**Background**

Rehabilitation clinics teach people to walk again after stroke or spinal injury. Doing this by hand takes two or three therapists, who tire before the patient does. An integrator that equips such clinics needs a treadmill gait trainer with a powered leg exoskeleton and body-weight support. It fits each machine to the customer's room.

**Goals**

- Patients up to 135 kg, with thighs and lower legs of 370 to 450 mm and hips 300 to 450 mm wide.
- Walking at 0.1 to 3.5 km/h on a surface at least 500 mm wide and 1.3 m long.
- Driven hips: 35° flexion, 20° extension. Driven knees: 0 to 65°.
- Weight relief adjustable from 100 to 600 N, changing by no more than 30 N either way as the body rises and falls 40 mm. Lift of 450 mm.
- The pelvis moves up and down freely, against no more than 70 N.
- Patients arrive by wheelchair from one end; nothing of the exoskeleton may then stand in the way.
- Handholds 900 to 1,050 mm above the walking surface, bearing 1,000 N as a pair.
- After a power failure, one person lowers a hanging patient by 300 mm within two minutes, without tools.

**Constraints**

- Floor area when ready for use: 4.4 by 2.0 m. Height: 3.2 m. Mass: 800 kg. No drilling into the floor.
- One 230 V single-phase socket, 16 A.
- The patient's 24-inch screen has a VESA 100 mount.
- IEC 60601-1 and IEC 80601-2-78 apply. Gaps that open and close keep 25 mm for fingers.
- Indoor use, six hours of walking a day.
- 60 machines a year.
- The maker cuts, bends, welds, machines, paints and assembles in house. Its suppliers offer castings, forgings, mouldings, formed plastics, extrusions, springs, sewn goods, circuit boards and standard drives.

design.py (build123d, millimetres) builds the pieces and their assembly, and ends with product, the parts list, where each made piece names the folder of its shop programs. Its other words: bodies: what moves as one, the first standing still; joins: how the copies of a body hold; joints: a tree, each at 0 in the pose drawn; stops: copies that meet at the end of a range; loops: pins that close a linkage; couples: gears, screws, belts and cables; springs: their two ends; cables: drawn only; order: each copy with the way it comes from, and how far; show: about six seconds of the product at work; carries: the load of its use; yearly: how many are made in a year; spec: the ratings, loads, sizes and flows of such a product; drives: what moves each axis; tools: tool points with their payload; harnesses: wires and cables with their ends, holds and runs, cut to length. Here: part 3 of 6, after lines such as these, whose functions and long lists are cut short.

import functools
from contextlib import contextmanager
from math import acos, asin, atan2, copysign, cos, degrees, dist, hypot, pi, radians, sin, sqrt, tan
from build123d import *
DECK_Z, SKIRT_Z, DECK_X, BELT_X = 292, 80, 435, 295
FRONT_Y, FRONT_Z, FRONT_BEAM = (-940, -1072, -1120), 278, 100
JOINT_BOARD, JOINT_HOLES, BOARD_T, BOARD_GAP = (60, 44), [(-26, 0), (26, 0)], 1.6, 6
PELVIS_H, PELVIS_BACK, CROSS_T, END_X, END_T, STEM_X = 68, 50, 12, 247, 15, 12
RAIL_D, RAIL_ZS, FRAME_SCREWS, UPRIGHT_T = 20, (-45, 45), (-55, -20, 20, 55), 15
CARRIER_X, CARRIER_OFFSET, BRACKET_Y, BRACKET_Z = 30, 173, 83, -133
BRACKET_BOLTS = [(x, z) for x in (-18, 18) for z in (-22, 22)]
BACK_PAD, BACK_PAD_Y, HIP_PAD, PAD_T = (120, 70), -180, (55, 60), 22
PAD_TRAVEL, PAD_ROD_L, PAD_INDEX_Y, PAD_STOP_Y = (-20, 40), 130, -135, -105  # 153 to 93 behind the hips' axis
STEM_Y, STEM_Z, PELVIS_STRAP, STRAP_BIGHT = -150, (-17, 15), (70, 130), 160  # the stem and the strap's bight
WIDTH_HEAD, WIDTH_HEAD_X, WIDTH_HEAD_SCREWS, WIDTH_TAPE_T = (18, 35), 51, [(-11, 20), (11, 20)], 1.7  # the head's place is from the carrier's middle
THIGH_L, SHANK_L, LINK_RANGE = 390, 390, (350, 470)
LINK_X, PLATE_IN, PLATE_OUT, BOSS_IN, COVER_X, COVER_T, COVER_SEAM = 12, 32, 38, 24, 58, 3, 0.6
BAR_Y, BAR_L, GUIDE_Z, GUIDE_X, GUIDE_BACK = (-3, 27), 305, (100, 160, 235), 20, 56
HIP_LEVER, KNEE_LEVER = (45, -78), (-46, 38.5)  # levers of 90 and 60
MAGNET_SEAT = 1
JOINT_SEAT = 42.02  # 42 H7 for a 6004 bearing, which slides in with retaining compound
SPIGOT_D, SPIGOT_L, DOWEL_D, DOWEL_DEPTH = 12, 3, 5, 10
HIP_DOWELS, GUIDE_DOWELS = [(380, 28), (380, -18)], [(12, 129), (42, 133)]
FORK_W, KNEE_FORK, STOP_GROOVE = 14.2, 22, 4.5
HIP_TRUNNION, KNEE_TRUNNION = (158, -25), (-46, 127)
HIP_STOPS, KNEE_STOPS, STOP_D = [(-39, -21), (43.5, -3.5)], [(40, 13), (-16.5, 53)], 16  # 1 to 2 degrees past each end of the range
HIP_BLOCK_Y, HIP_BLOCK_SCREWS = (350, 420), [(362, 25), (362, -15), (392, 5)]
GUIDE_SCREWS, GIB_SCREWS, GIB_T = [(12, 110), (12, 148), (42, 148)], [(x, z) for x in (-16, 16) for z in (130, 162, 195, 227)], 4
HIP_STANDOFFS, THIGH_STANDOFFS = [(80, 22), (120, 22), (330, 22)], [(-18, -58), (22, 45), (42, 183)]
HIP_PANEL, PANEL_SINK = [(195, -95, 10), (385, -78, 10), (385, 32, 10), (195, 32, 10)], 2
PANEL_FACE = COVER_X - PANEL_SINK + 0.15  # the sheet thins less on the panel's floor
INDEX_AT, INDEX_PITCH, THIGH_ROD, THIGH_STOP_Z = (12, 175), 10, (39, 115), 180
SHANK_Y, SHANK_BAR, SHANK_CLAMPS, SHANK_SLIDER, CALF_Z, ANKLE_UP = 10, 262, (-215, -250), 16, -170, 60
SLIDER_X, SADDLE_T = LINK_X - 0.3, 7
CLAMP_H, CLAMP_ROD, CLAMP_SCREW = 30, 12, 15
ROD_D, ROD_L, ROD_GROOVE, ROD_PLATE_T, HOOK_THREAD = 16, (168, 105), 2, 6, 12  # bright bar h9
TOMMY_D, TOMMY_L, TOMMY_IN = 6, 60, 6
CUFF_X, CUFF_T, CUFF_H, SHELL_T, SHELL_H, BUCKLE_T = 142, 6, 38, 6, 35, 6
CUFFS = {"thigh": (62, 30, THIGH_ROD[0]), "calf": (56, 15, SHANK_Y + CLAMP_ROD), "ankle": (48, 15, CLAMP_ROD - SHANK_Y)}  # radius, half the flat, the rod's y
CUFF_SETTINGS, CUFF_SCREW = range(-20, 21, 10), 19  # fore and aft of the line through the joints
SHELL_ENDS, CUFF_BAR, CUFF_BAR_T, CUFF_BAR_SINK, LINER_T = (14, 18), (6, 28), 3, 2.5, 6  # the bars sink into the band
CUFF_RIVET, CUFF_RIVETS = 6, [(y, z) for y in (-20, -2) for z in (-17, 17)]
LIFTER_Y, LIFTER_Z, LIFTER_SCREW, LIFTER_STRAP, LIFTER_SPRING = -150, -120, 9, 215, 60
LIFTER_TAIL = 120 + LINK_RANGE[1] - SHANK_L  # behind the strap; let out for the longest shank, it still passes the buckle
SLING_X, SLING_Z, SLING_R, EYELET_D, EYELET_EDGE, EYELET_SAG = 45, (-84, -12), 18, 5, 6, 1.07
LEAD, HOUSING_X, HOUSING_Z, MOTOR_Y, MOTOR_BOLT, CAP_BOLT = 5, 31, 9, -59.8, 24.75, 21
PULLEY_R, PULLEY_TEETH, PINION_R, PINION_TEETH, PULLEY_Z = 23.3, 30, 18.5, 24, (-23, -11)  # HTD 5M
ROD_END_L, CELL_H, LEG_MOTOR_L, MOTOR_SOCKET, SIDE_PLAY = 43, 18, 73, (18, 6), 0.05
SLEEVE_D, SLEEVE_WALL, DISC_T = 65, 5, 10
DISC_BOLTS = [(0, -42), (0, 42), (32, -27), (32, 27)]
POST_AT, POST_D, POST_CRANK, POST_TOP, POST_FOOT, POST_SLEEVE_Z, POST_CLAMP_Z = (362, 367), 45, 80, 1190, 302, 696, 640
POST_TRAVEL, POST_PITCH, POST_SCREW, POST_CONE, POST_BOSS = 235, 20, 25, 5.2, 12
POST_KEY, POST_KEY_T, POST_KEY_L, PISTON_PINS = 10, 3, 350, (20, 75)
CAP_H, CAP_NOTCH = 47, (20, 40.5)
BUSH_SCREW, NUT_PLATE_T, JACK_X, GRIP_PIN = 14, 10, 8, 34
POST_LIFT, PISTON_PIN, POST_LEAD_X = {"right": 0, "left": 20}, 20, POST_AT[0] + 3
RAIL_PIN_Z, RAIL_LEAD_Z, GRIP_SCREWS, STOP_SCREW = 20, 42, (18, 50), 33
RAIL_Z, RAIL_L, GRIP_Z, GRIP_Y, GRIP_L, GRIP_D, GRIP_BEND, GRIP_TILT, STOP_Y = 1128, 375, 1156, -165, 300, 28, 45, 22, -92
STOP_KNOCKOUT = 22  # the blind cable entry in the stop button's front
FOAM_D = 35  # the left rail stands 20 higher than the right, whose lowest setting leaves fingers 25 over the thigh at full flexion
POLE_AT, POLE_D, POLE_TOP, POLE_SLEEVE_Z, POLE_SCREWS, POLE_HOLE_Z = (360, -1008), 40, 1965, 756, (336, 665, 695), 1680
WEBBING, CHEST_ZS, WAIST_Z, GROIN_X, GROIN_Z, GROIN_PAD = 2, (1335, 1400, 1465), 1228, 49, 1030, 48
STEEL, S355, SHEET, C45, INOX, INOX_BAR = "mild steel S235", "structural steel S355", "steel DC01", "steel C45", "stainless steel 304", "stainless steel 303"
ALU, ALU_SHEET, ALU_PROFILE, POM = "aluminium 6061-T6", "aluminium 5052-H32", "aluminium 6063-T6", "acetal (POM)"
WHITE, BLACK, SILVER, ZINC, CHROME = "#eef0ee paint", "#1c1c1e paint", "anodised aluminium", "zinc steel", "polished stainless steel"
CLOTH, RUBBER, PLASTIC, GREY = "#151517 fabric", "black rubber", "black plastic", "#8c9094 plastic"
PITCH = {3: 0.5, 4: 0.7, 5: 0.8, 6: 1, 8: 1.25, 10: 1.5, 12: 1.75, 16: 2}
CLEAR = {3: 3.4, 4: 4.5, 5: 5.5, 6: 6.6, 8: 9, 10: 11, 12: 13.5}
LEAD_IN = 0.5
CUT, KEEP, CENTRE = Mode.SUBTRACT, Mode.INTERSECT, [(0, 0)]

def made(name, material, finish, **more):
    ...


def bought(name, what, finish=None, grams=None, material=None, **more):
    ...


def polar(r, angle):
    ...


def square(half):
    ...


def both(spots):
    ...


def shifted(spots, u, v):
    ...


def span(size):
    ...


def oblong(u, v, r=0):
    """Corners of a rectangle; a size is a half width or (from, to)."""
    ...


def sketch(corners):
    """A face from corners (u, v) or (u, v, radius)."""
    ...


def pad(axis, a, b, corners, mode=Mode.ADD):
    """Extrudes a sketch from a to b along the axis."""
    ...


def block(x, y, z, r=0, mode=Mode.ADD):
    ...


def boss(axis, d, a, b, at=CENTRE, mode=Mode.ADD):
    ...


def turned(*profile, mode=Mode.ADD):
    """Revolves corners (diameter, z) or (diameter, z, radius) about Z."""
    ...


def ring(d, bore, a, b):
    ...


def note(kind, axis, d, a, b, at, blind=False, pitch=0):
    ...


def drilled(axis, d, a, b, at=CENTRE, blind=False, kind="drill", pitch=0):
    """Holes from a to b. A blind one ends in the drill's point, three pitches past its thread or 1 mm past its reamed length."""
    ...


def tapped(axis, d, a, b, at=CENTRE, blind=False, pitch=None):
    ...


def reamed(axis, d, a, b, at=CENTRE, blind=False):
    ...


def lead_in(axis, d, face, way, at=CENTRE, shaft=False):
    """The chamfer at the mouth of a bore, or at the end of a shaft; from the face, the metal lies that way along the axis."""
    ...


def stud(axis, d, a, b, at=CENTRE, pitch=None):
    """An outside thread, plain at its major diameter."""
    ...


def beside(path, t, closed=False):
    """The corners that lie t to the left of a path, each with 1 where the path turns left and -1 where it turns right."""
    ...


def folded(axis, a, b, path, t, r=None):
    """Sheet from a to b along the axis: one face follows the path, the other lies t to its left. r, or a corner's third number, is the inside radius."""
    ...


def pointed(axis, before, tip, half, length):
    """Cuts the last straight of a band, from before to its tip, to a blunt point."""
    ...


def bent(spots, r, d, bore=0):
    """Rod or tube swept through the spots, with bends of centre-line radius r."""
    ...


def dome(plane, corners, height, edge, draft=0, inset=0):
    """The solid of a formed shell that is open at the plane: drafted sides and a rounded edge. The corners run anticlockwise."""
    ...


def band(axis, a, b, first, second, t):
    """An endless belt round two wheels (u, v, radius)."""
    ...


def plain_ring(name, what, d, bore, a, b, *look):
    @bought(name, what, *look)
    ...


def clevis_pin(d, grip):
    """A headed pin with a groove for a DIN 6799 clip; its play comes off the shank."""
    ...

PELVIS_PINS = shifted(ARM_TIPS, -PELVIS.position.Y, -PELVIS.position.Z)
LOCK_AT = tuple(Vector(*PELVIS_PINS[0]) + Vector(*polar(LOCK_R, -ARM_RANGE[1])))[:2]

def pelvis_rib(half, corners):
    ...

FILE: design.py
@made("Pelvis stem", ALU, WHITE)
def make_pelvis_stem():
    with BuildPart() as p:
        pelvis_rib(STEM_X, [(-25, PELVIS_H, 12), (-70, STEM_Z[1], 20), (STEM_Y, STEM_Z[1]), (STEM_Y, STEM_Z[0]), (-70, STEM_Z[0], 20), (-25, -PELVIS_H, 12)])
        reamed("X", RAIL_D, STEM_X, -STEM_X, [(0, z) for z in RAIL_ZS])
        drilled("X", 18, STEM_X, -STEM_X)
        reamed("Y", ROD_D + 0.03, STEM_Y, -4)
        tapped("Z", 12, STEM_Z[1], 4, [(0, PAD_INDEX_Y)], pitch=1.5)
        tapped("Z", 6, STEM_Z[0], -6, [(0, PAD_STOP_Y)])
    return p.part


@made("Pelvis upright", ALU, WHITE)
def make_pelvis_upright():
    (y, top), (_, low), back, half = *PELVIS_PINS, PELVIS_BACK + CROSS_T, UPRIGHT_T / 2
    with BuildPart() as p:
        pad("X", -half, half, [(back, -PELVIS_H), (back, PELVIS_H), (y - 65, PELVIS_H, 15), (y - 20, top + 24, 18), (y + 24, top + 24, 18), (y + 52, LOCK_AT[1], 25),
                               (y + 24, 0, 30), (y + 24, low - 24, 18), (y - 20, low - 24, 18), (y - 65, -PELVIS_H, 15)])
        pad("X", -half, half, oblong((back + 35, y - 20), 38, 15), CUT)
        reamed("X", 16, half, -half, PELVIS_PINS)
        tapped("X", 16, half, -half, [LOCK_AT], pitch=1.5)
        tapped("Y", 8, back, back + 16, [(0, z) for z in FRAME_SCREWS], blind=True)
    return p.part


@made("Leg carrier", ALU, WHITE)
def make_leg_carrier():
    foot = BRACKET_Z - 35
    with BuildPart() as p:
        pad("X", -CARRIER_X, CARRIER_X, [(-24, 66, 8), (26, 66, 8), (26, -PELVIS_H - 8, 12), (BRACKET_Y, foot + 70), (BRACKET_Y, foot), (45, foot, 12), (-24, -PELVIS_H - 10, 20)])
        reamed("X", 23, CARRIER_X, -CARRIER_X, [(0, z) for z in RAIL_ZS])
        reamed("X", 25, CARRIER_X, -CARRIER_X)
        tapped("Y", 6, -24, -10)
        tapped("Y", 8, BRACKET_Y, BRACKET_Y - 18, shifted(BRACKET_BOLTS, 0, BRACKET_Z), blind=True)
    return p.part


@made("Hip bracket", ALU, WHITE)
def make_hip_bracket():
    with BuildPart() as p:
        pad("Y", 0, 20, oblong(CARRIER_OFFSET / 2 + CARRIER_X, 35, 6))
        drilled("Y", CLEAR[8], 20, 0, both(shifted(BRACKET_BOLTS, CARRIER_OFFSET / 2, 0)))
        drilled("Y", CLEAR[4], 20, 0, shifted(WIDTH_HEAD_SCREWS, WIDTH_HEAD_X - CARRIER_OFFSET / 2, 0))
    return p.part


@bought("Width sensor", "read head of an absolute magnetic length gauge, 24 V 1 W, CANopen, bus in and out on M8 sockets", GREY, 110, "PBT-GF30")
def make_width_sensor():
    """It rides on the left hip bracket, 1 under its tape, and tells the controller the width between the hip pads.

    From this and the link lengths that the therapist enters, the controller ends each back swing 25 short of a handrail's post that lies in its way.
    Above 496, where the hip covers come within 25 of the rail arms, it doesn't drive the legs: the rest of the travel lets the patient in.
    """
    half, deep = WIDTH_HEAD
    with BuildPart() as p:
        block(half, (-deep, 0), (0, -BRACKET_Z - PELVIS_H - WIDTH_TAPE_T - 1), 2)
        tapped("Y", 4, 0, -12, WIDTH_HEAD_SCREWS)
    return p.part


@bought("Width tape", "self-adhesive absolute-coded magnetic tape 10 x 190", "stainless steel", 12, INOX)
def make_width_tape():
    with BuildPart() as p:
        block((-190, 0), 5, (0, WIDTH_TAPE_T))
    return p.part


WIDTH_SCREW = "self-locking lead screw Tr16x4, right and left hand, with machined ends and two bronze nuts"
WHEEL_HUB_X = END_X + END_T + 6


@bought("Width screw", WIDTH_SCREW, "steel", 800, C45)
def make_width_screw():
    shoulder = END_X - 1.35  # 0.7 of end play between the bushes' flanges
    with BuildPart() as p:
        turned((0, -WHEEL_HUB_X - 24), (12, -WHEEL_HUB_X - 24), (12, -shoulder), (16, -shoulder), (16, shoulder), (12, shoulder), (12, END_X + END_T), (0, END_X + END_T))
        block((5, 7), 6, (-WHEEL_HUB_X - 24, -WHEEL_HUB_X), mode=CUT)
    return p.part


make_width_nut = plain_ring("Width nut", WIDTH_SCREW, 24.98, 16.1, -20, 20, "bronze", 100, "phosphor bronze")


@bought("Handwheel", "spoked handwheel DIN 950, 100 across, bore 12, with revolving handle", BLACK, 210, ALU)
def make_handwheel():
    with BuildPart() as p:
        boss("Z", 28, 0, 26)
        for angle in (60, 180, 300):
            pad("Z", 19, 26, Rot(0, 0, angle) * sketch(oblong((0, 42), 5)))
        turned((72, 16, 6.5), (100, 16, 6.5), (100, 32, 6.5), (72, 32, 6.5))
        boss("Z", 10, 28, 40, [polar(43, 60)])
        boss("Z", 19, 40, 78, [polar(43, 60)])
        boss("Z", 12.02, 0, 26, mode=CUT)
        tapped("X", 6, 14, 4, [(0, 8)])
    return p.part


@made("Back pad rod", S355, "chrome")
def make_back_pad_rod():
    (back, forth), r = PAD_TRAVEL, ROD_D / 2
    with BuildPart() as p:
        boss("Y", ROD_D, 0, PAD_ROD_L)
        pad("Z", -r, 3.5 - r, shifted(oblong(3.25, (back - 3, forth + 3), 3.25), 0, PAD_STOP_Y - BACK_PAD_Y), CUT)  # the stop screw's groove
        drilled("Z", 6.1, r, -0.5, [(0, PAD_INDEX_Y - BACK_PAD_Y + y) for y in range(back, forth + 1, INDEX_PITCH)], blind=True)
    return p.part


@made("Back pad flange", S355, "chrome")
def make_back_pad_flange():
    return rod_plate(0, [0])


@made("Back pad plate", ALU_SHEET, BLACK)
def make_back_pad_plate():
    with BuildPart() as p:
        block(*BACK_PAD, (0, 3), 40)
        drilled("Z", CLEAR[6], 3, 0, [(0, y) for y in span(CUFF_SCREW)])
    return p.part


@made("Back pad foam", "foam", "grey foam")
def make_back_pad_foam():
    with BuildPart() as p:
        add(pad_foam(BACK_PAD))
        boss("Z", 20, 0, PAD_T, [(0, y) for y in span(CUFF_SCREW)], CUT)
    return p.part


@made("Back pad skin", "leather", "#151517 leather")
def make_back_pad_skin():
    return pad_skin(BACK_PAD)


# ======== Ball screw actuator
BALL_SCREW, LEG_SERVO = "ball screw 16 x 5 with threaded-nose nut and wipers", "brushless servo motor 48 V 200 W, 5.7 A, 0.64 N m, 1.9 peak, 5000 rpm, 60 flange, with one-cable encoder"


@made("Actuator housing", ALU, SILVER)
def make_actuator_housing():
    with BuildPart() as p:
        block(HOUSING_X - SIDE_PLAY, (MOTOR_Y - 30, HOUSING_X), HOUSING_Z, 3)
        boss("X", 11.98, -PLATE_OUT, PLATE_OUT)
        boss("Z", 47, HOUSING_Z - 14, HOUSING_Z, mode=CUT)
        lead_in("Z", 47, HOUSING_Z, -1)
        for side in (-1, 1):
            lead_in("X", 11.98, side * PLATE_OUT, -side, shaft=True)
        boss("Z", 43, -HOUSING_Z, HOUSING_Z, mode=CUT)
        boss("Z", 50, HOUSING_Z - 3.5, HOUSING_Z, [(0, MOTOR_Y)], CUT)  # pilot of a 60 mm servo flange
        drilled("Z", 20, HOUSING_Z - 3.5, -HOUSING_Z, [(0, MOTOR_Y)])
        tapped("Z", 4, HOUSING_Z, -HOUSING_Z, square(CAP_BOLT))
        drilled("Z", CLEAR[5], HOUSING_Z, -HOUSING_Z, shifted(square(MOTOR_BOLT), 0, MOTOR_Y))
        for x, y in shifted(square(MOTOR_BOLT), 0, MOTOR_Y):  # the motor's screw heads lie above the belt
            block((x * 0.76, x * 1.6), (y + 6, y - (6 if y > MOTOR_Y else 15)), (-HOUSING_Z, -3), 5.5, CUT)
    return p.part


@made("Nut sleeve", "aluminium 7075-T6", SILVER)
def make_nut_sleeve():
    low, high = PULLEY_Z
    with BuildPart() as p:
        turned((28.05, low), (2 * PULLEY_R, low), (2 * PULLEY_R, high), (38.5, high), (38.5, -5), (35, -5), (35, 6), (32.6, 6), (32.6, 9), (35, 9), (35, 16), (33, 17), (0, 17), (0, 5), (28.05, 5))
        note("thread", "Z", 35, 17, 9, CENTRE, pitch=1.5)
        tapped("Z", 24, 5, 17, pitch=1.5)
        with BuildSketch(Plane.XY.offset(low)):
            with PolarLocations(PULLEY_R + 1, PULLEY_TEETH):
                SlotOverall(6.4, 3.4)
        extrude(amount=high - low, mode=CUT)
    return p.part


@made("Bearing cap", ALU, SILVER)
def make_bearing_cap():
    with BuildPart() as p:
        block(27, 27, (0, 20), 6)
        boss("Z", 43.5, 0, 10, mode=CUT)
        drilled("Z", 22, 10, 20)
        drilled("Z", CLEAR[4], 0, 20, square(CAP_BOLT))
    return p.part


@made("Screw tube", ALU, SILVER)
def make_screw_tube():
    with BuildPart() as p:
        turned((19, -10), (21, -10), (21.9, -9.5), (21.9, 0), (24, 0), (24, 84.5), (23, 85), (19, 85))
    return p.part

@bought("Sleeve lock nut", "slim slotted lock nut M35x1.5", "blackened steel", material=C45)
def make_sleeve_lock_nut():
    with BuildPart() as p:
        boss("Z", 42, 0, 7)
        tapped("Z", 35, 0, 7, pitch=1.5)
        turned((39, 0), (43, 0), (43, 1), (39, 1), mode=CUT)
        boss("Z", 4, 0, 7, [polar(21.5, 90 * k) for k in range(4)], CUT)
    return p.part


@bought("Ball nut", BALL_SCREW, "steel", 110, "bearing steel 100Cr6")
def make_ball_nut():
    with BuildPart() as p:
        boss("Z", 28, PULLEY_Z[0], 5)
        stud("Z", 24, 5, 15, pitch=1.5)
        boss("Z", 16.06, PULLEY_Z[0], 15, mode=CUT)
    return p.part


@bought("Ball screw", BALL_SCREW, "steel", 200, "bearing steel 100Cr6")
def make_ball_screw():
    with BuildPart() as p:
        boss("Z", 16, 0, 138)
        stud("Z", 10, 0, -10)
    return p.part


@bought("Load cell", "in-line load cell 3 kN, 2 mV/V, torque-compensated to 10 N m, M10, with lead", "stainless steel", 90, INOX)
def make_load_cell():
    with BuildPart() as p:
        turned((0, 0), (28, 0), (32, 2), (32, CELL_H - 2), (28, CELL_H), (0, CELL_H))
        boss("X", 6, 0, 19, [(0, CELL_H / 2)])
        stud("Z", 10, 0, -12)
        tapped("Z", 10, CELL_H, CELL_H - 13)
    return p.part


@bought("Rod end", "rigid eye end with PTFE-lined plain bush, bore 10, 14 wide, female M10", ZINC, 80, C45)
def make_rod_end():
    with BuildPart() as p:
        boss("X", 28, -5.25, 5.25)
        boss("X", 18, -7, 7)
        turned((0, 10), (10.5, 10), (13.5, 22), (13.5, 36), (17, 36), (17, ROD_END_L), (0, ROD_END_L))
        boss("X", 10, -7, 7, mode=CUT)
        tapped("Z", 10, ROD_END_L, ROD_END_L - 18)
    return p.part


@made("Rod pin", INOX_BAR, "stainless steel")
def make_rod_pin():
    return clevis_pin(10, 2 * LINK_X)


def servo_case(length):
    """A 60 mm servo: its face on z = 0, its body above, and the encoder's cap at its end."""
    with BuildPart() as p:
        block(30, 30, (0, 10), 3)
        block(30, 30, (10, length), 9)
        block(HOUSING_X, HOUSING_X, (length - 25, length - 3), 9)
        boss("Z", 49.98, -3, 0)
        boss("Z", 14.06, -3, 40, mode=CUT)
        tapped("Z", 5, 0, 10, square(MOTOR_BOLT))
    return p.part


def servo_rotor():
    with BuildPart() as p:
        boss("Z", 14, -30, 39.9)
        block((5, 9), 2.5, (-30, -18))
    return p.part


@bought("Leg motor", LEG_SERVO, BLACK, 780, ALU)
def make_leg_motor():
    return servo_case(LEG_MOTOR_L)


@bought("Leg motor rotor", LEG_SERVO, "steel", 100, C45)
def make_leg_motor_rotor():
    return servo_rotor()


@bought("Motor pulley", "flanged timing pulley HTD 5M, 24 teeth, bore 14 with keyway and M5 set screw hole", SILVER, material=ALU)
def make_motor_pulley():
    (low, high), d = PULLEY_Z, 2 * PINION_R
    with BuildPart() as p:
        boss("Z", d, low, high)
        boss("Z", 3.4, low, high, [polar(PINION_R - 0.5, 360 * k / PINION_TEETH) for k in range(PINION_TEETH)], CUT)
        boss("Z", d + 1.6, low, low + 1)
        boss("Z", d + 1.6, high - 1, high)
        boss("Z", 14.02, low, high, mode=CUT)
        block((0, 9.2), 2.5, PULLEY_Z, mode=CUT)
        tapped("Y", 5, -PINION_R, -6, [(0, (low + high) / 2)])
    return p.part


@bought("Actuator belt", "timing belt HTD 255-5M-9", RUBBER, material="rubber")
def make_actuator_belt():  # its teeth are left off
    with BuildPart() as p:
        band("Z", PULLEY_Z[0] + 1.5, PULLEY_Z[1] - 1.5, (0, 0, PULLEY_R), (0, MOTOR_Y, PINION_R), 2)
    return p.part


# ======== Hip and knee pivots
@made("Joint shaft", INOX_BAR, "stainless steel")
def make_joint_shaft():  # 20 k5 for two 6004 bearings, 20 u6 in the link, which is pressed up to the collar
    with BuildPart() as p:
        turned((0, -PLATE_OUT), (19, -PLATE_OUT), (20.01, 1 - PLATE_OUT), (20.01, -BOSS_IN), (26, -BOSS_IN), (26, -LINK_X), (20.055, -LINK_X),
               (20.055, LINK_X), (20.01, LINK_X + 1), (20.01, PLATE_OUT - 1), (19, PLATE_OUT), (0, PLATE_OUT))
        drilled("Z", 6.1, PLATE_OUT, PLATE_OUT - MAGNET_SEAT, blind=True)  # centres the magnet
    return p.part


@made("Joint spacer", ALU, SILVER)
def make_joint_spacer():
    with BuildPart() as p:
        ring(26, 20.2, 0, BOSS_IN - LINK_X)
    return p.part


make_encoder_magnet = plain_ring("Encoder magnet", "MAGNET 6x4", 6, 0, 0, 4)  # magnetised across its diameter


@made("Stop post", C45, ZINC)
def make_stop_post():  # its spigots keep the two side plates in line
    tip, d = PLATE_IN + SPIGOT_L - 0.3, SPIGOT_D - 0.03
    half = [(STOP_D, PLATE_IN - 0.3), (STOP_D - 0.6, PLATE_IN), (d, PLATE_IN), (d, tip - LEAD_IN), (d - 2 * LEAD_IN, tip), (0, tip)]
    with BuildPart() as p:
        turned(*[(across_it, -z) for across_it, z in half[::-1]], *half)
        for end in (-1, 1):
            tapped("Z", 6, end * tip, end * (PLATE_IN - 13), blind=True)
    return p.part


@bought("Dowel", f"ISO2338 {DOWEL_D}x16")
def make_dowel():
    with BuildPart() as p:
        turned((0, 0), (DOWEL_D - 1, 0), (DOWEL_D, 0.5), (DOWEL_D, 15.5), (DOWEL_D - 1, 16), (0, 16))
    return p.part


def dowel_seats(spots):
    for side in (-1, 1):
        reamed("X", DOWEL_D - 0.02, side * PLATE_IN, side * (PLATE_IN - DOWEL_DEPTH), spots, blind=True)


@made("Stop sleeve", "TPU", "#b8892c rubber")
def make_stop_sleeve():
    with BuildPart() as p:
        ring(STOP_D + 8, STOP_D - 0.5, -LINK_X, LINK_X)
    return p.part


@made("Joint board", "FR4", "green")
def make_joint_board():  # angle sensor, load cell amplifier and bus node
    with BuildPart() as p:
        block(JOINT_BOARD[0] / 2, JOINT_BOARD[1] / 2, (0, BOARD_T))
        drilled("Z", 3.2, BOARD_T, 0, JOINT_HOLES)
    return p.part


def side_plate(side, corners, windows, trunnion, screws, posts, dowels, standoffs, board):
    """One of the two plates that carry a joint's bearings and its actuator's trunnions."""
    inner, outer = side * PLATE_IN, side * PLATE_OUT
    with BuildPart() as p:
        pad("X", inner, outer, corners)
        boss("X", 56, side * BOSS_IN, inner)
        boss("X", JOINT_SEAT, side * BOSS_IN, side * (BOSS_IN + 12), mode=CUT)
        boss("X", 36, side * BOSS_IN, outer, mode=CUT)
        for window in windows:
            pad("X", inner, outer, window, CUT)
        reamed("X", 14, inner, outer, [trunnion])
        boss("X", SPIGOT_D, inner, side * (PLATE_IN + SPIGOT_L), posts, CUT)
        drilled("X", CLEAR[6], inner, outer, screws + posts)
        reamed("X", DOWEL_D + 0.02, inner, outer, dowels)
        for d, face, spots in ((JOINT_SEAT, side * BOSS_IN, CENTRE), (14, inner, [trunnion]), (DOWEL_D + 0.02, inner, dowels)):
            lead_in("X", d, face, side, spots)
        tapped("X", 4, inner, outer, standoffs)
        if side > 0:
            tapped("X", 3, outer, side * (PLATE_OUT - 6.5), board, blind=True)
    return p.part


def hip_plate(side):
    corners = [(-50, -34, 10), (20, -34, 10), (50, -17, 10), (135, -17, 9), (142, -44, 12), (176, -44, 12), (190, -20, 12), (285, -20, 12),
               (303, -90, 8), (327, -90, 8), (410, -52, 10), (410, 40, 4), (-30, 40, 25), (-50, 0, 20)]
    windows = [oblong((305, 347), (-58, 6), 12)]
    return side_plate(side, corners, windows, HIP_TRUNNION, HIP_BLOCK_SCREWS, HIP_STOPS, HIP_DOWELS, HIP_STANDOFFS, [(v, u) for u, v in JOINT_HOLES])


def thigh_plate(side):
    corners = [(-34, -68, 12), (-6, -68, 12), (52, -2, 20), (52, 193, 9), (31, 193, 9), (31, 160, 9), (-20, 160, 15), (-63, 143, 12), (-63, 112, 12), (-34, 104, 9)]
    windows = [oblong((-18, 36), (60, 92), 12), shifted(oblong(*[ROD_D / 2 + 0.5] * 3), *THIGH_ROD)]
    return side_plate(side, corners, windows, KNEE_TRUNNION, GUIDE_SCREWS, KNEE_STOPS, GUIDE_DOWELS, THIGH_STANDOFFS, JOINT_HOLES)


@made("Hip plate right", ALU, SILVER)
def make_hip_plate_right():
    return hip_plate(-1)


@made("Hip plate left", ALU, SILVER)
def make_hip_plate_left():
    return hip_plate(1)


@made("Thigh plate right", ALU, SILVER)
def make_thigh_plate_right():
    return thigh_plate(-1)


@made("Thigh plate left", ALU, SILVER)
def make_thigh_plate_left():
    return thigh_plate(1)


@made("Hip block", ALU, SILVER)
def make_hip_block():
    with BuildPart() as p:
        pad("X", -PLATE_IN, PLATE_IN, oblong(HIP_BLOCK_Y, (-30, 40), 3))
        for side in (-1, 1):
            tapped("X", 6, side * PLATE_IN, side * (PLATE_IN - 14), HIP_BLOCK_SCREWS, blind=True)
        dowel_seats(HIP_DOWELS)
        tapped("Y", 8, HIP_BLOCK_Y[1], HIP_BLOCK_Y[1] - 18, shifted(BRACKET_BOLTS, 0, 5), blind=True)
    return p.part


# ======== Links
@made("Thigh bar", ALU, SILVER)
def make_thigh_bar():
    (front, back), (short, long) = BAR_Y, LINK_RANGE
    with BuildPart() as p:
        pad("X", -LINK_X, LINK_X, [(-24, 24, 24), (back, 24, 24), (back, -48, 10), (58, -66, 12), (58, -90, 12), (back, -106, 10),
                                   (back, -BAR_L, 3), (front, -BAR_L, 3), (front, -30, 10), (-24, -14, 20)])
        block(FORK_W / 2, (back + 2, 60), (-120, -30), mode=CUT)  # fork for the rod end
        reamed("X", 20, LINK_X, -LINK_X)
        lead_in("X", 20, -LINK_X, 1)
        reamed("X", 10, LINK_X, -LINK_X, [HIP_LEVER])
        drilled("X", 6.1, LINK_X, -LINK_X, [(INDEX_AT[0], INDEX_AT[1] - length) for length in range(short, long + 1, INDEX_PITCH)])
        pad("Y", back - STOP_GROOVE, back, oblong(3.25, (THIGH_STOP_Z - long - 3, THIGH_STOP_Z - short + 3), 3.25), CUT)  # the stop screw's groove
    return p.part


@made("Thigh guide", ALU, SILVER)
def make_thigh_guide():
    (low, step, high), front, back = GUIDE_Z, BAR_Y[0] - 0.05, BAR_Y[1] + 8
    with BuildPart() as p:
        pad("Y", front, GUIDE_BACK, [(-PLATE_IN, low), (PLATE_IN, low), (PLATE_IN, step - 2), (GUIDE_X, step - 2, 8.5), (GUIDE_X, high), (-GUIDE_X, high), (-GUIDE_X, step - 2, 8.5), (-PLATE_IN, step - 2)])
        block(PLATE_IN, (back, GUIDE_BACK), (step - 2, high), mode=CUT)
        block(LINK_X + 0.05, (front, BAR_Y[1] + 0.05), (low, high), mode=CUT)
        tapped("Y", 4, front, front + 9, GIB_SCREWS, blind=True)
        tapped("Y", 6, back, BAR_Y[1], [(0, THIGH_STOP_Z)])
        tapped("Y", 6, GUIDE_BACK, THIGH_ROD[0] + 3, [(0, THIGH_ROD[1])])
        reamed("X", ROD_D + 0.03, PLATE_IN, -PLATE_IN, [THIGH_ROD])
        dowel_seats(GUIDE_DOWELS)
        for side in (-1, 1):
            tapped("X", 6, side * PLATE_IN, side * (PLATE_IN - 12), GUIDE_SCREWS, blind=True)
            tapped("X", 12, side * GUIDE_X, side * LINK_X, [INDEX_AT], pitch=1.5)
    return p.part


@made("Thigh gib", INOX, "stainless steel")
def make_thigh_gib():
    with BuildPart() as p:
        pad("Y", -GIB_T, 0, oblong(GUIDE_X + 2, (GUIDE_Z[0] + 20, GUIDE_Z[2]), 3))
        drilled("Y", CLEAR[4], -GIB_T, 0, GIB_SCREWS)
    return p.part


@made("Shank bar", ALU, SILVER)
def make_shank_bar():
    with BuildPart() as p:
        pad("X", -LINK_X, LINK_X, [(SHANK_Y, -SHANK_BAR, 2), (SHANK_Y, -24, 9), (24, -8, 16), (20, 20, 20), (-52, 57, 12), (-66, 33, 12), (-24, -8, 10),
                                   (-SHANK_Y, -24, 9), (-SHANK_Y, -SHANK_BAR, 2)])
        block(FORK_W / 2, (-70, 30), (KNEE_FORK, 60), mode=CUT)  # fork for the rod end
        reamed("X", 20, LINK_X, -LINK_X)
        lead_in("X", 20, -LINK_X, 1)
        reamed("X", 10, LINK_X, -LINK_X, [KNEE_LEVER])
        tapped("X", 6, LINK_X, -LINK_X, [(0, LIFTER_Z + z) for z in span(LIFTER_SCREW)])
        tapped("Y", 6, -SHANK_Y, SHANK_Y, [(0, z) for z in SHANK_CLAMPS])
        tapped("Y", 5, SHANK_Y, -SHANK_Y, [(0, CALF_Z + z) for z in span(CLAMP_SCREW)])
    return p.part


@made("Shank slider", ALU, "#3a3c40 anodised aluminium")
def make_shank_slider():
    """Its origin is at the height of the ankle cuff; the slot's ends are the ends of the shank's adjustment."""
    low, high = LINK_RANGE[0] - ANKLE_UP + SHANK_CLAMPS[1], LINK_RANGE[1] - ANKLE_UP + SHANK_CLAMPS[0]
    with BuildPart() as p:
        pad("Y", -SHANK_SLIDER, 0, oblong(SLIDER_X, (-24, high + 10), 4))
        pad("Y", -SHANK_SLIDER, 0, oblong(3.1, (low - 3, high + 3), 3.1), CUT)
        tapped("Y", 5, 0, -SHANK_SLIDER, [(0, z) for z in span(CLAMP_SCREW)])
    return p.part


@made("Shank saddle", ALU, SILVER)
def make_shank_saddle():
    """Its cheeks hold both the slider and the bar, and take the ankle cuff's twist off the knobs: 110 MPa at the knee's peak torque."""
    along = (-SHANK_BAR, SHANK_CLAMPS[0] + 12)
    with BuildPart() as p:
        pad("Y", -SHANK_SLIDER - SADDLE_T, 2 * SHANK_Y - 2, oblong(LINK_X + SADDLE_T, along, 3))
        block(SLIDER_X + 0.05, (-SHANK_SLIDER, 0), along, mode=CUT)
        block(LINK_X + 0.05, (-1, 2 * SHANK_Y), along, mode=CUT)
        drilled("Y", CLEAR[6], -SHANK_SLIDER - SADDLE_T, -SHANK_SLIDER, [(0, z) for z in SHANK_CLAMPS])
    return p.part


# ======== Covers
def cover_dome(side, corners, inset):
    thinning = 0.07 * inset  # of the sides, as the sheet is drawn
    return dome(Plane.YZ.offset(side * COVER_SEAM / 2), corners, side * (COVER_X - COVER_SEAM / 2 - thinning), 16, 3, inset - thinning)


def hip_dome(side, inset=0):
    """With the sunk panel in its side. Its underside is scooped behind the thigh, and leaves fingers 28 to the shortest thigh's cover, even with the rear stop's sleeve squeezed by 3 degrees."""
    shell = cover_dome(side, [(-66, -54, 55), (134, -54, 34), (160, -134, 28), (270, -134, 120), (417, -108, 24), (417, 60, 24), (-66, 60, 55)], inset)
    floor = sketch([(u, v, c[2] + 0.3 * inset) for c, (u, v, _) in zip(HIP_PANEL, beside(HIP_PANEL, -0.3 * inset, True))])
    panel = Pos(0, 0, COVER_X - PANEL_SINK - inset if inset else PANEL_FACE) * Solid.extrude_taper(floor, (0, 0, 2 * PANEL_SINK), -45)
    return shell.cut(Plane.YZ.location * (panel if side > 0 else panel.mirror(Plane.XY)))


def thigh_dome(side, inset=0):
    """With the round boss over the knee."""
    crown = [(0, COVER_X - COVER_T - inset), (38 - inset * 0.3, COVER_X - COVER_T - inset), (27 - inset / 3, COVER_X + 5 - inset, 8 - inset), (0, COVER_X + 5 - inset)]
    shell = cover_dome(side, [(-92, -86, 72), (62, -86, 78), (62, 248, 50), (-145, 248, 48), (-145, 95, 220)], inset)
    return shell.fuse(Solid.revolve(sketch([(side * x, r, *edge) for r, x, *edge in crown]), 360, Axis.X))


def hip_cover(side):
    with BuildPart() as p:
        add(hip_dome(side))
        add(hip_dome(side, COVER_T), mode=CUT)
        block(26, (-70, 135), (-125, -8), mode=CUT)  # the thigh and the screw swing here
        block(PLATE_IN + 1, (402, 422), (-85, 41), mode=CUT)  # hip block and cables
        block(30, (240, 320), (-140, -105), mode=CUT)  # the knee's cables leave here
        drilled("X", CLEAR[4], side * COVER_X, side * (COVER_X - COVER_T - PANEL_SINK), HIP_STANDOFFS)
    return p.part


def thigh_cover(side):
    face, inside = side * COVER_X, side * (COVER_X - COVER_T)
    with BuildPart() as p:
        add(thigh_dome(side))
        add(thigh_dome(side, COVER_T), mode=CUT)
        pad("X", -25, 25, [(-150, 28), (-60, 28), (70, 8), (70, -90), (-150, -90)], CUT)  # the knee lever and the shank swing here
        block(20, (-10, 70), (225, 260), mode=CUT)  # thigh bar
        block(40, (40, 70), (185, 226), mode=CUT)  # cables
        block(8, (50, 70), (THIGH_ROD[1] - 8, THIGH_ROD[1] + 8), mode=CUT)  # cuff clamp
        pad("X", inside, face, shifted(oblong(11, 23, 11), *INDEX_AT), CUT)
        drilled("X", 18, face, inside, [(-30, 120)])
        drilled("X", ROD_D + 2, face, side * (COVER_X - 8), [THIGH_ROD])
        drilled("X", CLEAR[4], face, side * (COVER_X - 8), THIGH_STANDOFFS)
    return p.part


@made("Hip cover right", "ABS", "#f2f3f5 plastic")
def make_hip_cover_right():
    return hip_cover(-1)


@made("Hip cover left", "ABS", "#f2f3f5 plastic")
def make_hip_cover_left():
    return hip_cover(1)


@made("Thigh cover right", "ABS", "#f2f3f5 plastic")
def make_thigh_cover_right():
    return thigh_cover(-1)


@made("Thigh cover left", "ABS", "#f2f3f5 plastic")
def make_thigh_cover_left():
    return thigh_cover(1)


# ======== Pads, cuffs and foot lifters
def pad_foam(size):
    with BuildPart() as p:
        block(size[0] - 1, size[1] - 1, (0, PAD_T - 2), 39)
    return p.part


def pad_dome(size, inset=0):
    return dome(Plane.XY, oblong(*size, 40), PAD_T - 1, 4, 0, inset)


def pad_skin(size):
    with BuildPart() as p:
        add(pad_dome(size))
        add(pad_dome(size, 1), mode=CUT)
    return p.part


@made("Hip pad plate", ALU_SHEET, SILVER)
def make_hip_pad_plate():
    """Its x runs back along the hip unit; the two pairs of holes serve the left and the right side."""
    with BuildPart() as p:
        block(*HIP_PAD, (0, 3), 40)
        block((0, 135), 34, (0, 3), 10)
        drilled("Z", CLEAR[4], 3, 0, [(y, side * z) for y, z in HIP_STANDOFFS[:2] for side in (-1, 1)])
    return p.part


@made("Hip pad foam", "foam", "grey foam")
def make_hip_pad_foam():
    return pad_foam(HIP_PAD)


@made("Hip pad skin", "leather", "#151517 leather")
def make_hip_pad_skin():
    return pad_skin(HIP_PAD)


@made("Pelvis strap", "fabric", CLOTH)
def make_pelvis_strap():
    """One half of the hook and loop belt that holds the pelvis against the back pad: 590 free, so the two close round up to 1030 with 150 of overlap."""
    half, inner, top = (PELVIS_STRAP[1] - PELVIS_STRAP[0]) / 2, -COVER_X - 3, 61 + WEBBING
    edge, tip, rising = (COVER_X + 5, top), (COVER_X + 62, top - 21), inner - 11
    with BuildPart() as p:
        folded("Y", -half, half, [(inner, 39), (inner, -STRAP_BIGHT), (rising, -STRAP_BIGHT), (rising, top, 16), (*edge, 30), tip], -WEBBING)
        pointed("Y", edge, tip, half, 45)
        drilled("X", CLEAR[4], inner, inner - WEBBING, shifted(HIP_STANDOFFS[:2], -sum(PELVIS_STRAP) / 2, 0))
    return p.part


@made("Strap bar", INOX, "stainless steel")
def make_strap_bar():
    with BuildPart() as p:
        pad("X", -1, 1, oblong(PELVIS_STRAP, (12, 32), 4))
        drilled("X", CLEAR[4], -1, 1, HIP_STANDOFFS[:2])
    return p.part


@made("Cuff clamp", ALU, SILVER)
def make_cuff_clamp():
    with BuildPart() as p:
        pad("Y", 0, CLAMP_H, oblong(LINK_X, 22, 4))
        boss("Y", 10, CLAMP_H - 9, CLAMP_H, [(0, z) for z in span(CLAMP_SCREW)], CUT)
        drilled("Y", CLEAR[5], CLAMP_H - 9, 0, [(0, z) for z in span(CLAMP_SCREW)])
        reamed("X", ROD_D + 0.03, LINK_X, -LINK_X, [(CLAMP_ROD, 0)])
        tapped("Y", 6, CLAMP_H, CLAMP_ROD + 3)
    return p.part


def cuff_rod(length):
    """The clamp knob's tip runs in its groove, so that it can't turn. 260 MPa at the drives' peak torque, 90 at rated."""
    boss("X", ROD_D, 0, length)
    pad("Y", ROD_D / 2 - ROD_GROOVE, ROD_D / 2, oblong((55, length - HOOK_THREAD - 1), 3.05, 3.05), CUT)


@made("Cuff rod", S355, "chrome")
def make_cuff_rod():
    with BuildPart() as p:
        cuff_rod(ROD_L[0])
        tapped("X", 10, ROD_L[0], ROD_L[0] - HOOK_THREAD - 1, blind=True)
    return p.part


@made("Ankle rod", S355, "chrome")
def make_ankle_rod():
    """A cross pin is its handle and its stop, so that it swings past the handrail's post up to 445 between the hip pads."""
    with BuildPart() as p:
        cuff_rod(ROD_L[1])
        reamed("Z", TOMMY_D - 0.02, ROD_D / 2, -ROD_D / 2, [(ROD_L[1] - TOMMY_IN, 0)])
    return p.part


make_ankle_pin = plain_ring("Ankle rod pin", f"ISO2338 {TOMMY_D}x{TOMMY_L}", TOMMY_D, 0, 0, TOMMY_L, "stainless steel")
CUFF_HOOK = [(-HOOK_THREAD, 0, 0), (22, 0, 0), (22, 0, -60)], 15, 10


@made("Cuff hook", STEEL, "chrome", threads=[{"male": True, "d": 10, "pitch": PITCH[10], "from": [-HOOK_THREAD, 0, 0], "to": [0, 0, 0]}])
def make_cuff_hook():
    """The rod's handle, and its stop against sliding out."""
    with BuildPart() as p:
        bent(*CUFF_HOOK)
    return p.part


def rod_plate(rod_y, settings):
    """Welded on a rod's end; each pair of tapped holes is one setting."""
    with BuildPart() as p:
        pad("X", 0, ROD_PLATE_T, oblong((min(settings[0] - 8, rod_y - ROD_D), max(settings[-1] + 8, rod_y + ROD_D)), CUFF_SCREW + 8, 6))
        drilled("X", ROD_D + 0.2, 0, ROD_PLATE_T, [(rod_y, 0)])
        tapped("X", 6, 0, ROD_PLATE_T, [(y, z) for y in settings for z in span(CUFF_SCREW)])
    return p.part


@made("Thigh cuff plate", S355, "chrome")
def make_thigh_cuff_plate():
    return rod_plate(CUFFS["thigh"][2], CUFF_SETTINGS)


@made("Calf cuff plate", S355, "chrome")
def make_calf_cuff_plate():
    return rod_plate(CUFFS["calf"][2], CUFF_SETTINGS)


@made("Ankle cuff plate", S355, "chrome")
def make_ankle_cuff_plate():
    return rod_plate(CUFFS["ankle"][2], CUFF_SETTINGS)


def shell_path(size, out, bend):
    """From beside the leg round its back, so far outside the band's inner face."""
    r, flat = CUFFS[size][0] + out, CUFFS[size][1]
    return [(r, -flat - SHELL_ENDS[0]), (r, flat + r, r + bend), (-SHELL_ENDS[1], flat + r)]


def cuff_bars(size):
    """Where the band is screwed to the two ends of the shell: the screws' axis, the band's inner face along it, and the place across it."""
    r, flat, _ = CUFFS[size]
    return [("X", r, -flat - SHELL_ENDS[0] / 2), ("Y", flat + r, -SHELL_ENDS[1] / 2)]


def cuff_shell(size):
    """The stiff quarter of a cuff, from its rod round the back of the leg."""
    r = CUFFS[size][0] + CUFF_T
    with BuildPart() as p:
        folded("Z", -SHELL_H, SHELL_H, shell_path(size, CUFF_T, 0), -SHELL_T)
        drilled("X", CLEAR[6], r + SHELL_T, r, [(0, z) for z in span(CUFF_SCREW)])
        for axis, face, u in cuff_bars(size):
            tapped(axis, 4, face + CUFF_T + SHELL_T, face + CUFF_T, [(u, z) for z in span(CUFF_SCREW)])
    return p.part


def cuff_band(size):
    """Padded webbing. It closes in front, so that no buckle stands out between the legs."""
    r, flat, _ = CUFFS[size]
    y = flat + r
    with BuildPart() as p:
        folded("Z", -CUFF_H, CUFF_H, [(1, -y), (r, -y, r - SHELL_ENDS[0]), (r, y, r), (-r, y, r - SHELL_ENDS[1]), (-r, -y, r - SHELL_ENDS[0]), (-1, -y)], -CUFF_T)
        drilled("X", 13, r + CUFF_T, r, [(0, z) for z in span(CUFF_SCREW)])
        for axis, face, u in cuff_bars(size):
            drilled(axis, 6, face + CUFF_T, face, [(u, z) for z in span(CUFF_SCREW)])
        if size != "thigh":
            drilled("X", CUFF_RIVET, -r - CUFF_T, -r, CUFF_RIVETS)
    return p.part


@made("Cuff bar", INOX, "stainless steel")
def make_cuff_bar():
    """Two clamp each band to its shell."""
    with BuildPart() as p:
        block(*CUFF_BAR, (0, CUFF_BAR_T), 5)
        drilled("Z", CLEAR[4], CUFF_BAR_T, 0, [(0, y) for y in span(CUFF_SCREW)])
    return p.part


def cuff_liner(size):
    """It lies over the bars and all screw heads, and carries no pull."""
    with BuildPart() as p:
        folded("Z", -CUFF_H, CUFF_H, shell_path(size, 0, -LINER_T), LINER_T)
    return p.part


@made("Thigh cuff liner", "foam", "#151517 foam")
def make_thigh_cuff_liner():
    return cuff_liner("thigh")


@made("Calf cuff liner", "foam", "#151517 foam")
def make_calf_cuff_liner():
    return cuff_liner("calf")


@made("Ankle cuff liner", "foam", "#151517 foam")
def make_ankle_cuff_liner():
    return cuff_liner("ankle")


@made("Cuff patch", "leather", "#151517 leather")
def make_cuff_patch():
    """Riveted on where the cuffs of the two shanks pass each other."""
    with BuildPart() as p:
        pad("X", -WEBBING, 0, oblong((CUFF_RIVETS[0][0] - 8, CUFF_RIVETS[-1][0] + 8), 28, 5))
        drilled("X", CUFF_RIVET, -WEBBING, 0, CUFF_RIVETS)
    return p.part


@bought("Cuff rivet", "double cap rivet 6 x 8, caps 10 across", "blackened steel", material="brass")
def make_cuff_rivet():
    grip = (CUFF_T + WEBBING) / 2
    half = [(CUFF_RIVET, grip), (10, grip), (7, grip + 1), (0, grip + 1)]
    with BuildPart() as p:
        turned(*[(d, -z) for d, z in half[::-1]], *half)
    return p.part


@made("Thigh cuff shell", ALU_SHEET, BLACK)
def make_thigh_cuff_shell():
    return cuff_shell("thigh")


@made("Calf cuff shell", ALU_SHEET, BLACK)
def make_calf_cuff_shell():
    return cuff_shell("calf")


@made("Ankle cuff shell", ALU_SHEET, BLACK)
def make_ankle_cuff_shell():
    return cuff_shell("ankle")


@made("Thigh cuff", "fabric", CLOTH)
def make_thigh_cuff():
    return cuff_band("thigh")


@made("Calf cuff", "fabric", CLOTH)
def make_calf_cuff():
    return cuff_band("calf")


@made("Ankle cuff", "fabric", CLOTH)
def make_ankle_cuff():
    return cuff_band("ankle")


@made("Cuff tail", "fabric", CLOTH)
def make_cuff_tail():
    """The pointed end by which a cuff is drawn tight."""
    fold, tip = shifted([(0, 0), polar(100, -42)], 25, 0)
    with BuildPart() as p:
        folded("Z", -30, 30, [(-12, 0), fold, tip], -WEBBING, 20)
        pointed("Z", fold, tip, 30, 50)
    return p.part


CUFF_PIECES = {"thigh": (make_cuff_rod, make_thigh_cuff_plate, make_thigh_cuff_shell, make_thigh_cuff, make_thigh_cuff_liner),
               "calf": (make_cuff_rod, make_calf_cuff_plate, make_calf_cuff_shell, make_calf_cuff, make_calf_cuff_liner),
               "ankle": (make_ankle_rod, make_ankle_cuff_plate, make_ankle_cuff_shell, make_ankle_cuff, make_ankle_cuff_liner)}


def buckle(name, width, thick, kind="quick-release clip buckle", finish="#2a2a2c plastic", material=POM):
    @bought(name, f"{kind} for {width} mm webbing", finish, material=material)
    def make_buckle():
        """The webbing runs through it along x, on z = 0; a strap that parts in it is drawn in one."""
        with BuildPart() as p:
            block(min(22, 1000 // width), width / 2 + 4, (-2, thick + BUCKLE_T), 4)
            block(30, width / 2, (0, thick), mode=CUT)
            for side in (-1, 1):
                block((side * 5, side * 9), width / 2 - 2, (thick + 2, thick + BUCKLE_T), mode=CUT)
        return p.part
    return make_buckle


make_buckle, make_cuff_buckle = buckle("Buckle", 38, WEBBING), buckle("Cuff buckle", 2 * CUFF_H, CUFF_T)
make_lifter_buckle = buckle("Lifter buckle", 38, 2 * WEBBING + 0.1, "adjustable quick-release clip buckle")
make_groin_buckle = buckle("Groin buckle", 38, WEBBING, "adjustable quick-release clip buckle, 9 kN, locked under load,", BLACK, "aluminium 7075-T6")
make_strap_adjuster = buckle("Strap adjuster", 44, WEBBING, "self-locking adjuster clip, 9 kN,", BLACK, "aluminium 7075-T6")


@made("Lifter arm", ALU, SILVER)
def make_lifter_arm():
    with BuildPart() as p:
        pad("X", -6, 6, [(SHANK_Y, -17, 4), (SHANK_Y, 17, 4), (LIFTER_Y - 14, 13, 8), (LIFTER_Y - 14, -13, 8)])
        drilled("X", CLEAR[6], 6, -6, [(0, -LIFTER_SCREW), (0, LIFTER_SCREW)])
        reamed("X", 12.03, 6, -6, [(LIFTER_Y, 0)])
        tapped("Y", 5, LIFTER_Y - 14, LIFTER_Y - 4)
        for side in (-1, 1):
            lead_in("X", 12.03, side * 6, -side, [(LIFTER_Y, 0)])
    return p.part


LIFTER_END = CUFF_X + SLING_X + 20
LIFTER_ROD_L = LIFTER_END + LINK_X + 12


@made("Lifter rod", C45, "chrome")
def make_lifter_rod():
    with BuildPart() as p:
        boss("Z", 12, 0, LIFTER_ROD_L)
        tapped("Z", 6, 0, 13, blind=True)
    return p.part


make_lifter_washer = plain_ring("Lifter washer", "large washer DIN 440 for M6", 22, 6.6, 0, 2, ZINC, 5, STEEL)


@made("Lifter strap", "fabric", "#2b2b2e fabric")
def make_lifter_strap():
    with BuildPart() as p:
        folded("X", -19, 19, [(-5.9, -LIFTER_TAIL), (-5.9, -22), (6, -5, 6), (6, 6, 6), (-6, 6, 6), (-6, -LIFTER_STRAP - EYELET_EDGE)], -WEBBING)
        drilled("Y", EYELET_D, -6 - WEBBING, -6, [(0, -LIFTER_STRAP)])
    return p.part


@bought("Lifter spring", "extension spring 1.6 x 14 with coned ends and closed swivel eyes, 1 N/mm, 15 N initial tension", "stainless steel", 16, INOX)
def make_lifter_spring():  # shut, as it hangs without a foot, and its coils as a tube
    """Its origin is in the wire at the top of its upper eye."""
    with BuildPart() as p:
        ring(14, 10.8, 6 - LIFTER_SPRING, -6)
        with Locations(Pos(0, 0, -6) * Rot(0, 90, 0), Pos(0, 0, 6 - LIFTER_SPRING) * Rot(90, 0, 0)):
            Torus(6, 0.75)
    return p.part


@made("Foot sling", "fabric", CLOTH)
def make_foot_sling():
    """It goes round the shoe and closes on the instep with hook and loop tape."""
    x, (sole, top) = SLING_X - WEBBING / 2, SLING_Z
    with BuildPart() as p:
        folded("Y", -28, 28, [(-1, top), (-x, top), (-x, sole), (x, sole), (x, top), (1, top)], WEBBING, SLING_R)
    return p.part


@made("Stirrup", "fabric", CLOTH)
def make_stirrup():
    """It runs under the sling, from one spring to the other."""
    x, sole = SLING_X + WEBBING / 2, SLING_Z[0] - WEBBING
    with BuildPart() as p:
        folded("Y", -19, 19, [(-x, EYELET_EDGE), (-x, sole), (x, sole), (x, EYELET_EDGE)], WEBBING, SLING_R + WEBBING)
        boss("X", EYELET_D, -x, x, mode=CUT)
    return p.part


@bought("Eyelet", "eyelet 5 mm with washer", "chrome", material="brass")
def make_eyelet():
    with BuildPart() as p:
        half = [(4, WEBBING / 2 + 0.4), (9, WEBBING / 2 + 0.4), (9, WEBBING / 2), (EYELET_D, WEBBING / 2)]
        turned(*half, *[(d, -z) for d, z in half[::-1]])
    return p.part


# ======== Handrails
SLEEVE_BORE = SLEEVE_D - 2 * SLEEVE_WALL
POST_BASE, POLE_BASE = DECK_Z + DISC_T, FRONT_Z + DISC_T
POST_PISTON = POST_CLAMP_Z - POST_CONE - POST_BASE - POST_TRAVEL


def foot_disc(bolts, bore):
    with BuildPart() as p:
        ring(102, bore, 0, DISC_T)
        drilled("Z", 10, DISC_T, 0, bolts)
    return p.part


@made("Post disc", STEEL, WHITE)
def make_post_disc():
    return foot_disc(DISC_BOLTS, 30)


@made("Pole disc", STEEL, WHITE)
def make_pole_disc():
    return foot_disc(square(30), 34)


def flange_cap():
    turned((102.4, 0), (114, 0), (114, 28), (78, CAP_H), (SLEEVE_D + 1, CAP_H), (SLEEVE_D + 1, 22), (102.4, 22))
    tapped("X", 5, -57, -50, [(0, 5)])


@made("Pole cap", ALU, SILVER)
def make_pole_cap():
    with BuildPart() as p:
        flange_cap()
    return p.part


@made("Post cap", ALU, SILVER)
def make_post_cap():
    with BuildPart() as p:
        flange_cap()
        block((0, CAP_NOTCH[1]), CAP_NOTCH[0] / 2, (0, CAP_H), mode=CUT)  # passes the lever's boss, and is then turned to the back
    return p.part


@made("Post sleeve", STEEL, WHITE)
def make_post_sleeve():
    with BuildPart() as p:
        ring(SLEEVE_D, SLEEVE_BORE, 0, POST_SLEEVE_Z - POST_BASE)
        drilled("Y", 18, -SLEEVE_D / 2, -24, [(0, POST_CLAMP_Z - POST_BASE)])
        tapped("Y", 5, SLEEVE_D / 2, 25, [(0, POST_SLEEVE_Z - BUSH_SCREW - POST_BASE)])
    return p.part


@made("Lever boss", STEEL, WHITE)
def make_lever_boss():
    with BuildPart() as p:
        boss("Z", 17.8, 0, POST_BOSS)
        tapped("Z", 12, POST_BOSS, 0)
    return p.part


def sleeve_bush(bore):
    with BuildPart() as p:
        turned((bore, -28), (SLEEVE_BORE - 1.5, -28), (SLEEVE_BORE - 0.3, -26), (SLEEVE_BORE - 0.3, 0), (SLEEVE_D - 1, 0), (SLEEVE_D - 1, 3), (SLEEVE_D - 5, 5), (bore, 5))
        turned(*[(d, z - BUSH_SCREW) for d, z in ((SLEEVE_D - 16, 3), (SLEEVE_D, 3), (SLEEVE_D, -3), (SLEEVE_D - 16, -3))], mode=CUT)  # for the set screw
    return p.part


@made("Post bush", POM, "white plastic")
def make_post_bush():
    return sleeve_bush(POST_D + 0.2)


KEY_FACE, KEY_ARC = SLEEVE_BORE / 2 - POST_KEY_T + 0.03, degrees(asin(POST_KEY / SLEEVE_BORE))


@made("Post key", STEEL, WHITE)
def make_post_key():
    """Its back is ground to two facets, which follow the sleeve's bore closely enough for brazing."""
    with BuildPart() as p:
        pad("Z", 0, POST_KEY_L, [(KEY_FACE, POST_KEY / 2), (KEY_FACE, -POST_KEY / 2), *[polar(SLEEVE_BORE / 2, a) for a in (-KEY_ARC, 0, KEY_ARC)]])
    return p.part


@made("Post piston", "phosphor bronze", "bronze")
def make_post_piston():
    """It runs on the sleeve's two keys, and keeps the rail from swinging: 300 N across the grip give 14 MPa on the keys, and 120 on its four pins without the bond."""
    with BuildPart() as p:
        ring(SLEEVE_BORE - 0.6, POST_D + 0.1, 0, POST_PISTON)
        for side in (-1, 1):
            block((side * (KEY_FACE - 0.3), side * SLEEVE_D), POST_KEY / 2 + 0.05, (0, POST_PISTON), mode=CUT)
            drilled("Y", 5, side * SLEEVE_BORE / 2, side * 20, [(0, z) for z in PISTON_PINS])
    return p.part


make_piston_pin = plain_ring("Piston pin", "slotted spring pin ISO 8752 5 x 10", 5.1, 3, 0, 10, "blackened steel", None, C45)

POST_PATH = [(0, 0, POST_FOOT), (0, 0, 822), (POST_CRANK, 0, 822 + POST_CRANK / tan(radians(40))), (POST_CRANK, 0, POST_TOP)], 68, POST_D, POST_D - 10


@made("Cranked post", INOX, CHROME)
def make_cranked_post():
    with BuildPart() as p:
        bent(*POST_PATH)
        for side in (-1, 1):  # seats for the piston's pins, the lever's cone, the stop button's lead, and the arm's pin
            drilled("Y", 5, side * POST_D / 2, side * 15, [(0, POST_FOOT + z) for z in PISTON_PINS])
            drilled("Y", 9, side * POST_D / 2, side * 15, [(0, POST_CLAMP_Z - lift) for lift in range(0, POST_TRAVEL, POST_PITCH)])
            drilled("Y", 14, side * POST_D / 2, side * 15, [(POST_CRANK, RAIL_Z + RAIL_LEAD_Z)])
            drilled("X", 10, POST_CRANK + side * POST_D / 2, POST_CRANK + side * 15, [(0, RAIL_Z + RAIL_PIN_Z)])
    return p.part


ARM_FLOORS = (POST_TOP - RAIL_Z, 54, 44)


@made("Rail arm", ALU, WHITE)
def make_rail_arm():
    """Its origin is on the post, at the arm's underside. The stop button's lead lies in the groove beneath."""
    grip = GRIP_Z - RAIL_Z
    with BuildPart() as p:
        pad("X", -28, 28, [(30, 0, 3), (30, 72, 10), (-50, 72, 100), (-RAIL_L, 52, 8), (-RAIL_L, 0, 3)])
        boss("Z", POST_D + 0.1, 0, ARM_FLOORS[0], mode=CUT)
        lead_in("Z", POST_D + 0.1, 0, 1)
        block(11, (-105, -40), (0, ARM_FLOORS[1]), 11, CUT)
        block(20, (75 - RAIL_L, -45), (0, ARM_FLOORS[2]), 11, CUT)
        drilled("Y", GRIP_D + 0.5, -RAIL_L, 78 - RAIL_L, [(0, grip - 0.24)])  # the set screws press the tube against its crown
        drilled("Y", 14, 30, -48, [(0, RAIL_LEAD_Z)])
        drilled("X", 10, 28, -28, [(0, RAIL_PIN_Z)])
        tapped("Z", 8, 0, grip - 12, [(0, y - RAIL_L) for y in GRIP_SCREWS])
        drilled("Z", 8, 0, 56, [(0, GRIP_PIN - RAIL_L)])
    return p.part


GRIP_IN = POST_AT[1] - RAIL_L + 70 - GRIP_Y
make_rail_pin = plain_ring("Rail pin", "slotted spring pin ISO 8752 10 x 55", 10.1, 6.5, -27.5, 27.5, ZINC, None, C45)
make_grip_pin = plain_ring("Grip pin", "slotted spring pin ISO 8752 8 x 50", 8.1, 5, 0, 50, ZINC, None, C45)


def grip_path(side):
    x, z = polar(GRIP_L, GRIP_TILT)
    return [(0, GRIP_IN, 0), (0, 0, 0), (-side * x, 0, z)], GRIP_BEND, GRIP_D, GRIP_D - 6


def grip_tube(side):
    with BuildPart() as p:
        bent(*grip_path(side))
        drilled("Z", 8, GRIP_D / 2, -GRIP_D / 2, [(0, POST_AT[1] - RAIL_L + GRIP_PIN - GRIP_Y)])
    return p.part


@made("Grip tube right", INOX, CHROME)
def make_grip_tube_right():
    return grip_tube(-1)


@made("Grip tube left", INOX, CHROME)
def make_grip_tube_left():
    return grip_tube(1)


@bought("Foam grip", "foam grip tube 27 x 35, 320 long", "#2a2c2e foam", material="foam")
def make_foam_grip():
    with BuildPart() as p:
        bent([(0, 50, 0), (0, 0, 0), (GRIP_L, 0, 0)], GRIP_BEND, FOAM_D, GRIP_D - 1)
    return p.part


def tube_plug(name, bore, d, finish):
    @bought(name, f"ribbed tube plug, {d} across, for a bore of {bore}", finish, material="LDPE")
    def make_tube_plug():
        with BuildPart() as p:
            turned((0, -12), (bore - 2, -12), (bore + 0.1, -10), (bore + 0.1, 0), (d, 0), (d, 7, 6), (0, 7))
        return p.part
    return make_tube_plug


make_grip_plug, make_pole_plug = tube_plug("Grip plug", GRIP_D - 6, FOAM_D, PLASTIC), tube_plug("Pole plug", POLE_D - 5, POLE_D, GREY)


make_lead_bush = plain_ring("Lead bush", "plastic cable bush 12 x 14 x 14", 13.9, 12, 0, 14, PLASTIC, None, "PA6")


@bought("Arm plug", "ribbed blanking plug for a 14 mm hole", "white plastic", material="LDPE")
def make_arm_plug():
    with BuildPart() as p:
        turned((0, -7), (13, -7), (14.1, -6), (14.1, 0), (17, 0), (17, 1.5, 1), (0, 1.5))
    return p.part


@made("Stop saddle", ALU, SILVER)
def make_stop_saddle():
    with BuildPart() as p:
        pad("Y", -15, 15, [(-21, -24, 10), (21, -24, 10), (21, 14, 6.5), (41, 14, 2), (41, 22), (-41, 22), (-41, 14, 2), (-21, 14, 6.5)])
        boss("Y", GRIP_D + 0.1, -15, 15, mode=CUT)
        tapped("Z", 6, -24, -12)
        drilled("Z", CLEAR[4], 22, 14, both([(STOP_SCREW, 0)]))
    return p.part


STOP_BUTTON = "emergency stop palm switch, pull to release, two normally closed contacts 24 V 3 A, M8 socket"


@bought("Stop button base", STOP_BUTTON, PLASTIC, 150, "PC")
def make_stop_button_base():
    with BuildPart() as p:
        block(42, 42, (0, 22), 12)
        boss("Y", STOP_KNOCKOUT, -43, -38, [(0, 20)])
        tapped("Z", 4, 0, 12, both([(STOP_SCREW, 0)]))
    return p.part


@bought("Stop button top", STOP_BUTTON, "#e9c319 plastic", 90, "PC")
def make_stop_button_top():
    with BuildPart() as p:
        block(42, 42, (22, 44), 12)
        fillet(p.faces().sort_by(Axis.Z)[-1].edges(), 6)
        boss("Z", 70, 44, 54)
        boss("Y", STOP_KNOCKOUT, -43, -38, [(0, 20)], CUT)
    return p.part


@bought("Stop button mushroom", STOP_BUTTON, "#d8261e plastic", 80, "PC")
def make_stop_button_mushroom():
    with BuildPart() as p:
        turned((0, 54), (92, 54), (88, 96, 40), (0, 96))
    return p.part


# ======== Patient's screen
@made("Pole sleeve", STEEL, "#c9ced2 paint")
def make_pole_sleeve():
    with BuildPart() as p:
        ring(SLEEVE_D, SLEEVE_BORE, 0, POLE_SLEEVE_Z - POLE_BASE)
        tapped("Y", 5, -SLEEVE_D / 2, -25, [(0, z - POLE_BASE) for z in POLE_SCREWS])
        tapped("Y", 5, SLEEVE_D / 2, 25, [(0, POLE_SLEEVE_Z - BUSH_SCREW - POLE_BASE)])
    return p.part


@made("Pole bush", POM, GREY)
def make_pole_bush():
    return sleeve_bush(POLE_D + 0.1)


@made("Pole foot", POM, GREY)
def make_pole_foot():
    with BuildPart() as p:
        ring(SLEEVE_BORE - 0.6, POLE_D - 0.08, 0, 30)
        drilled("Y", 5, SLEEVE_BORE / 2, 18, [(0, PISTON_PIN)])
    return p.part
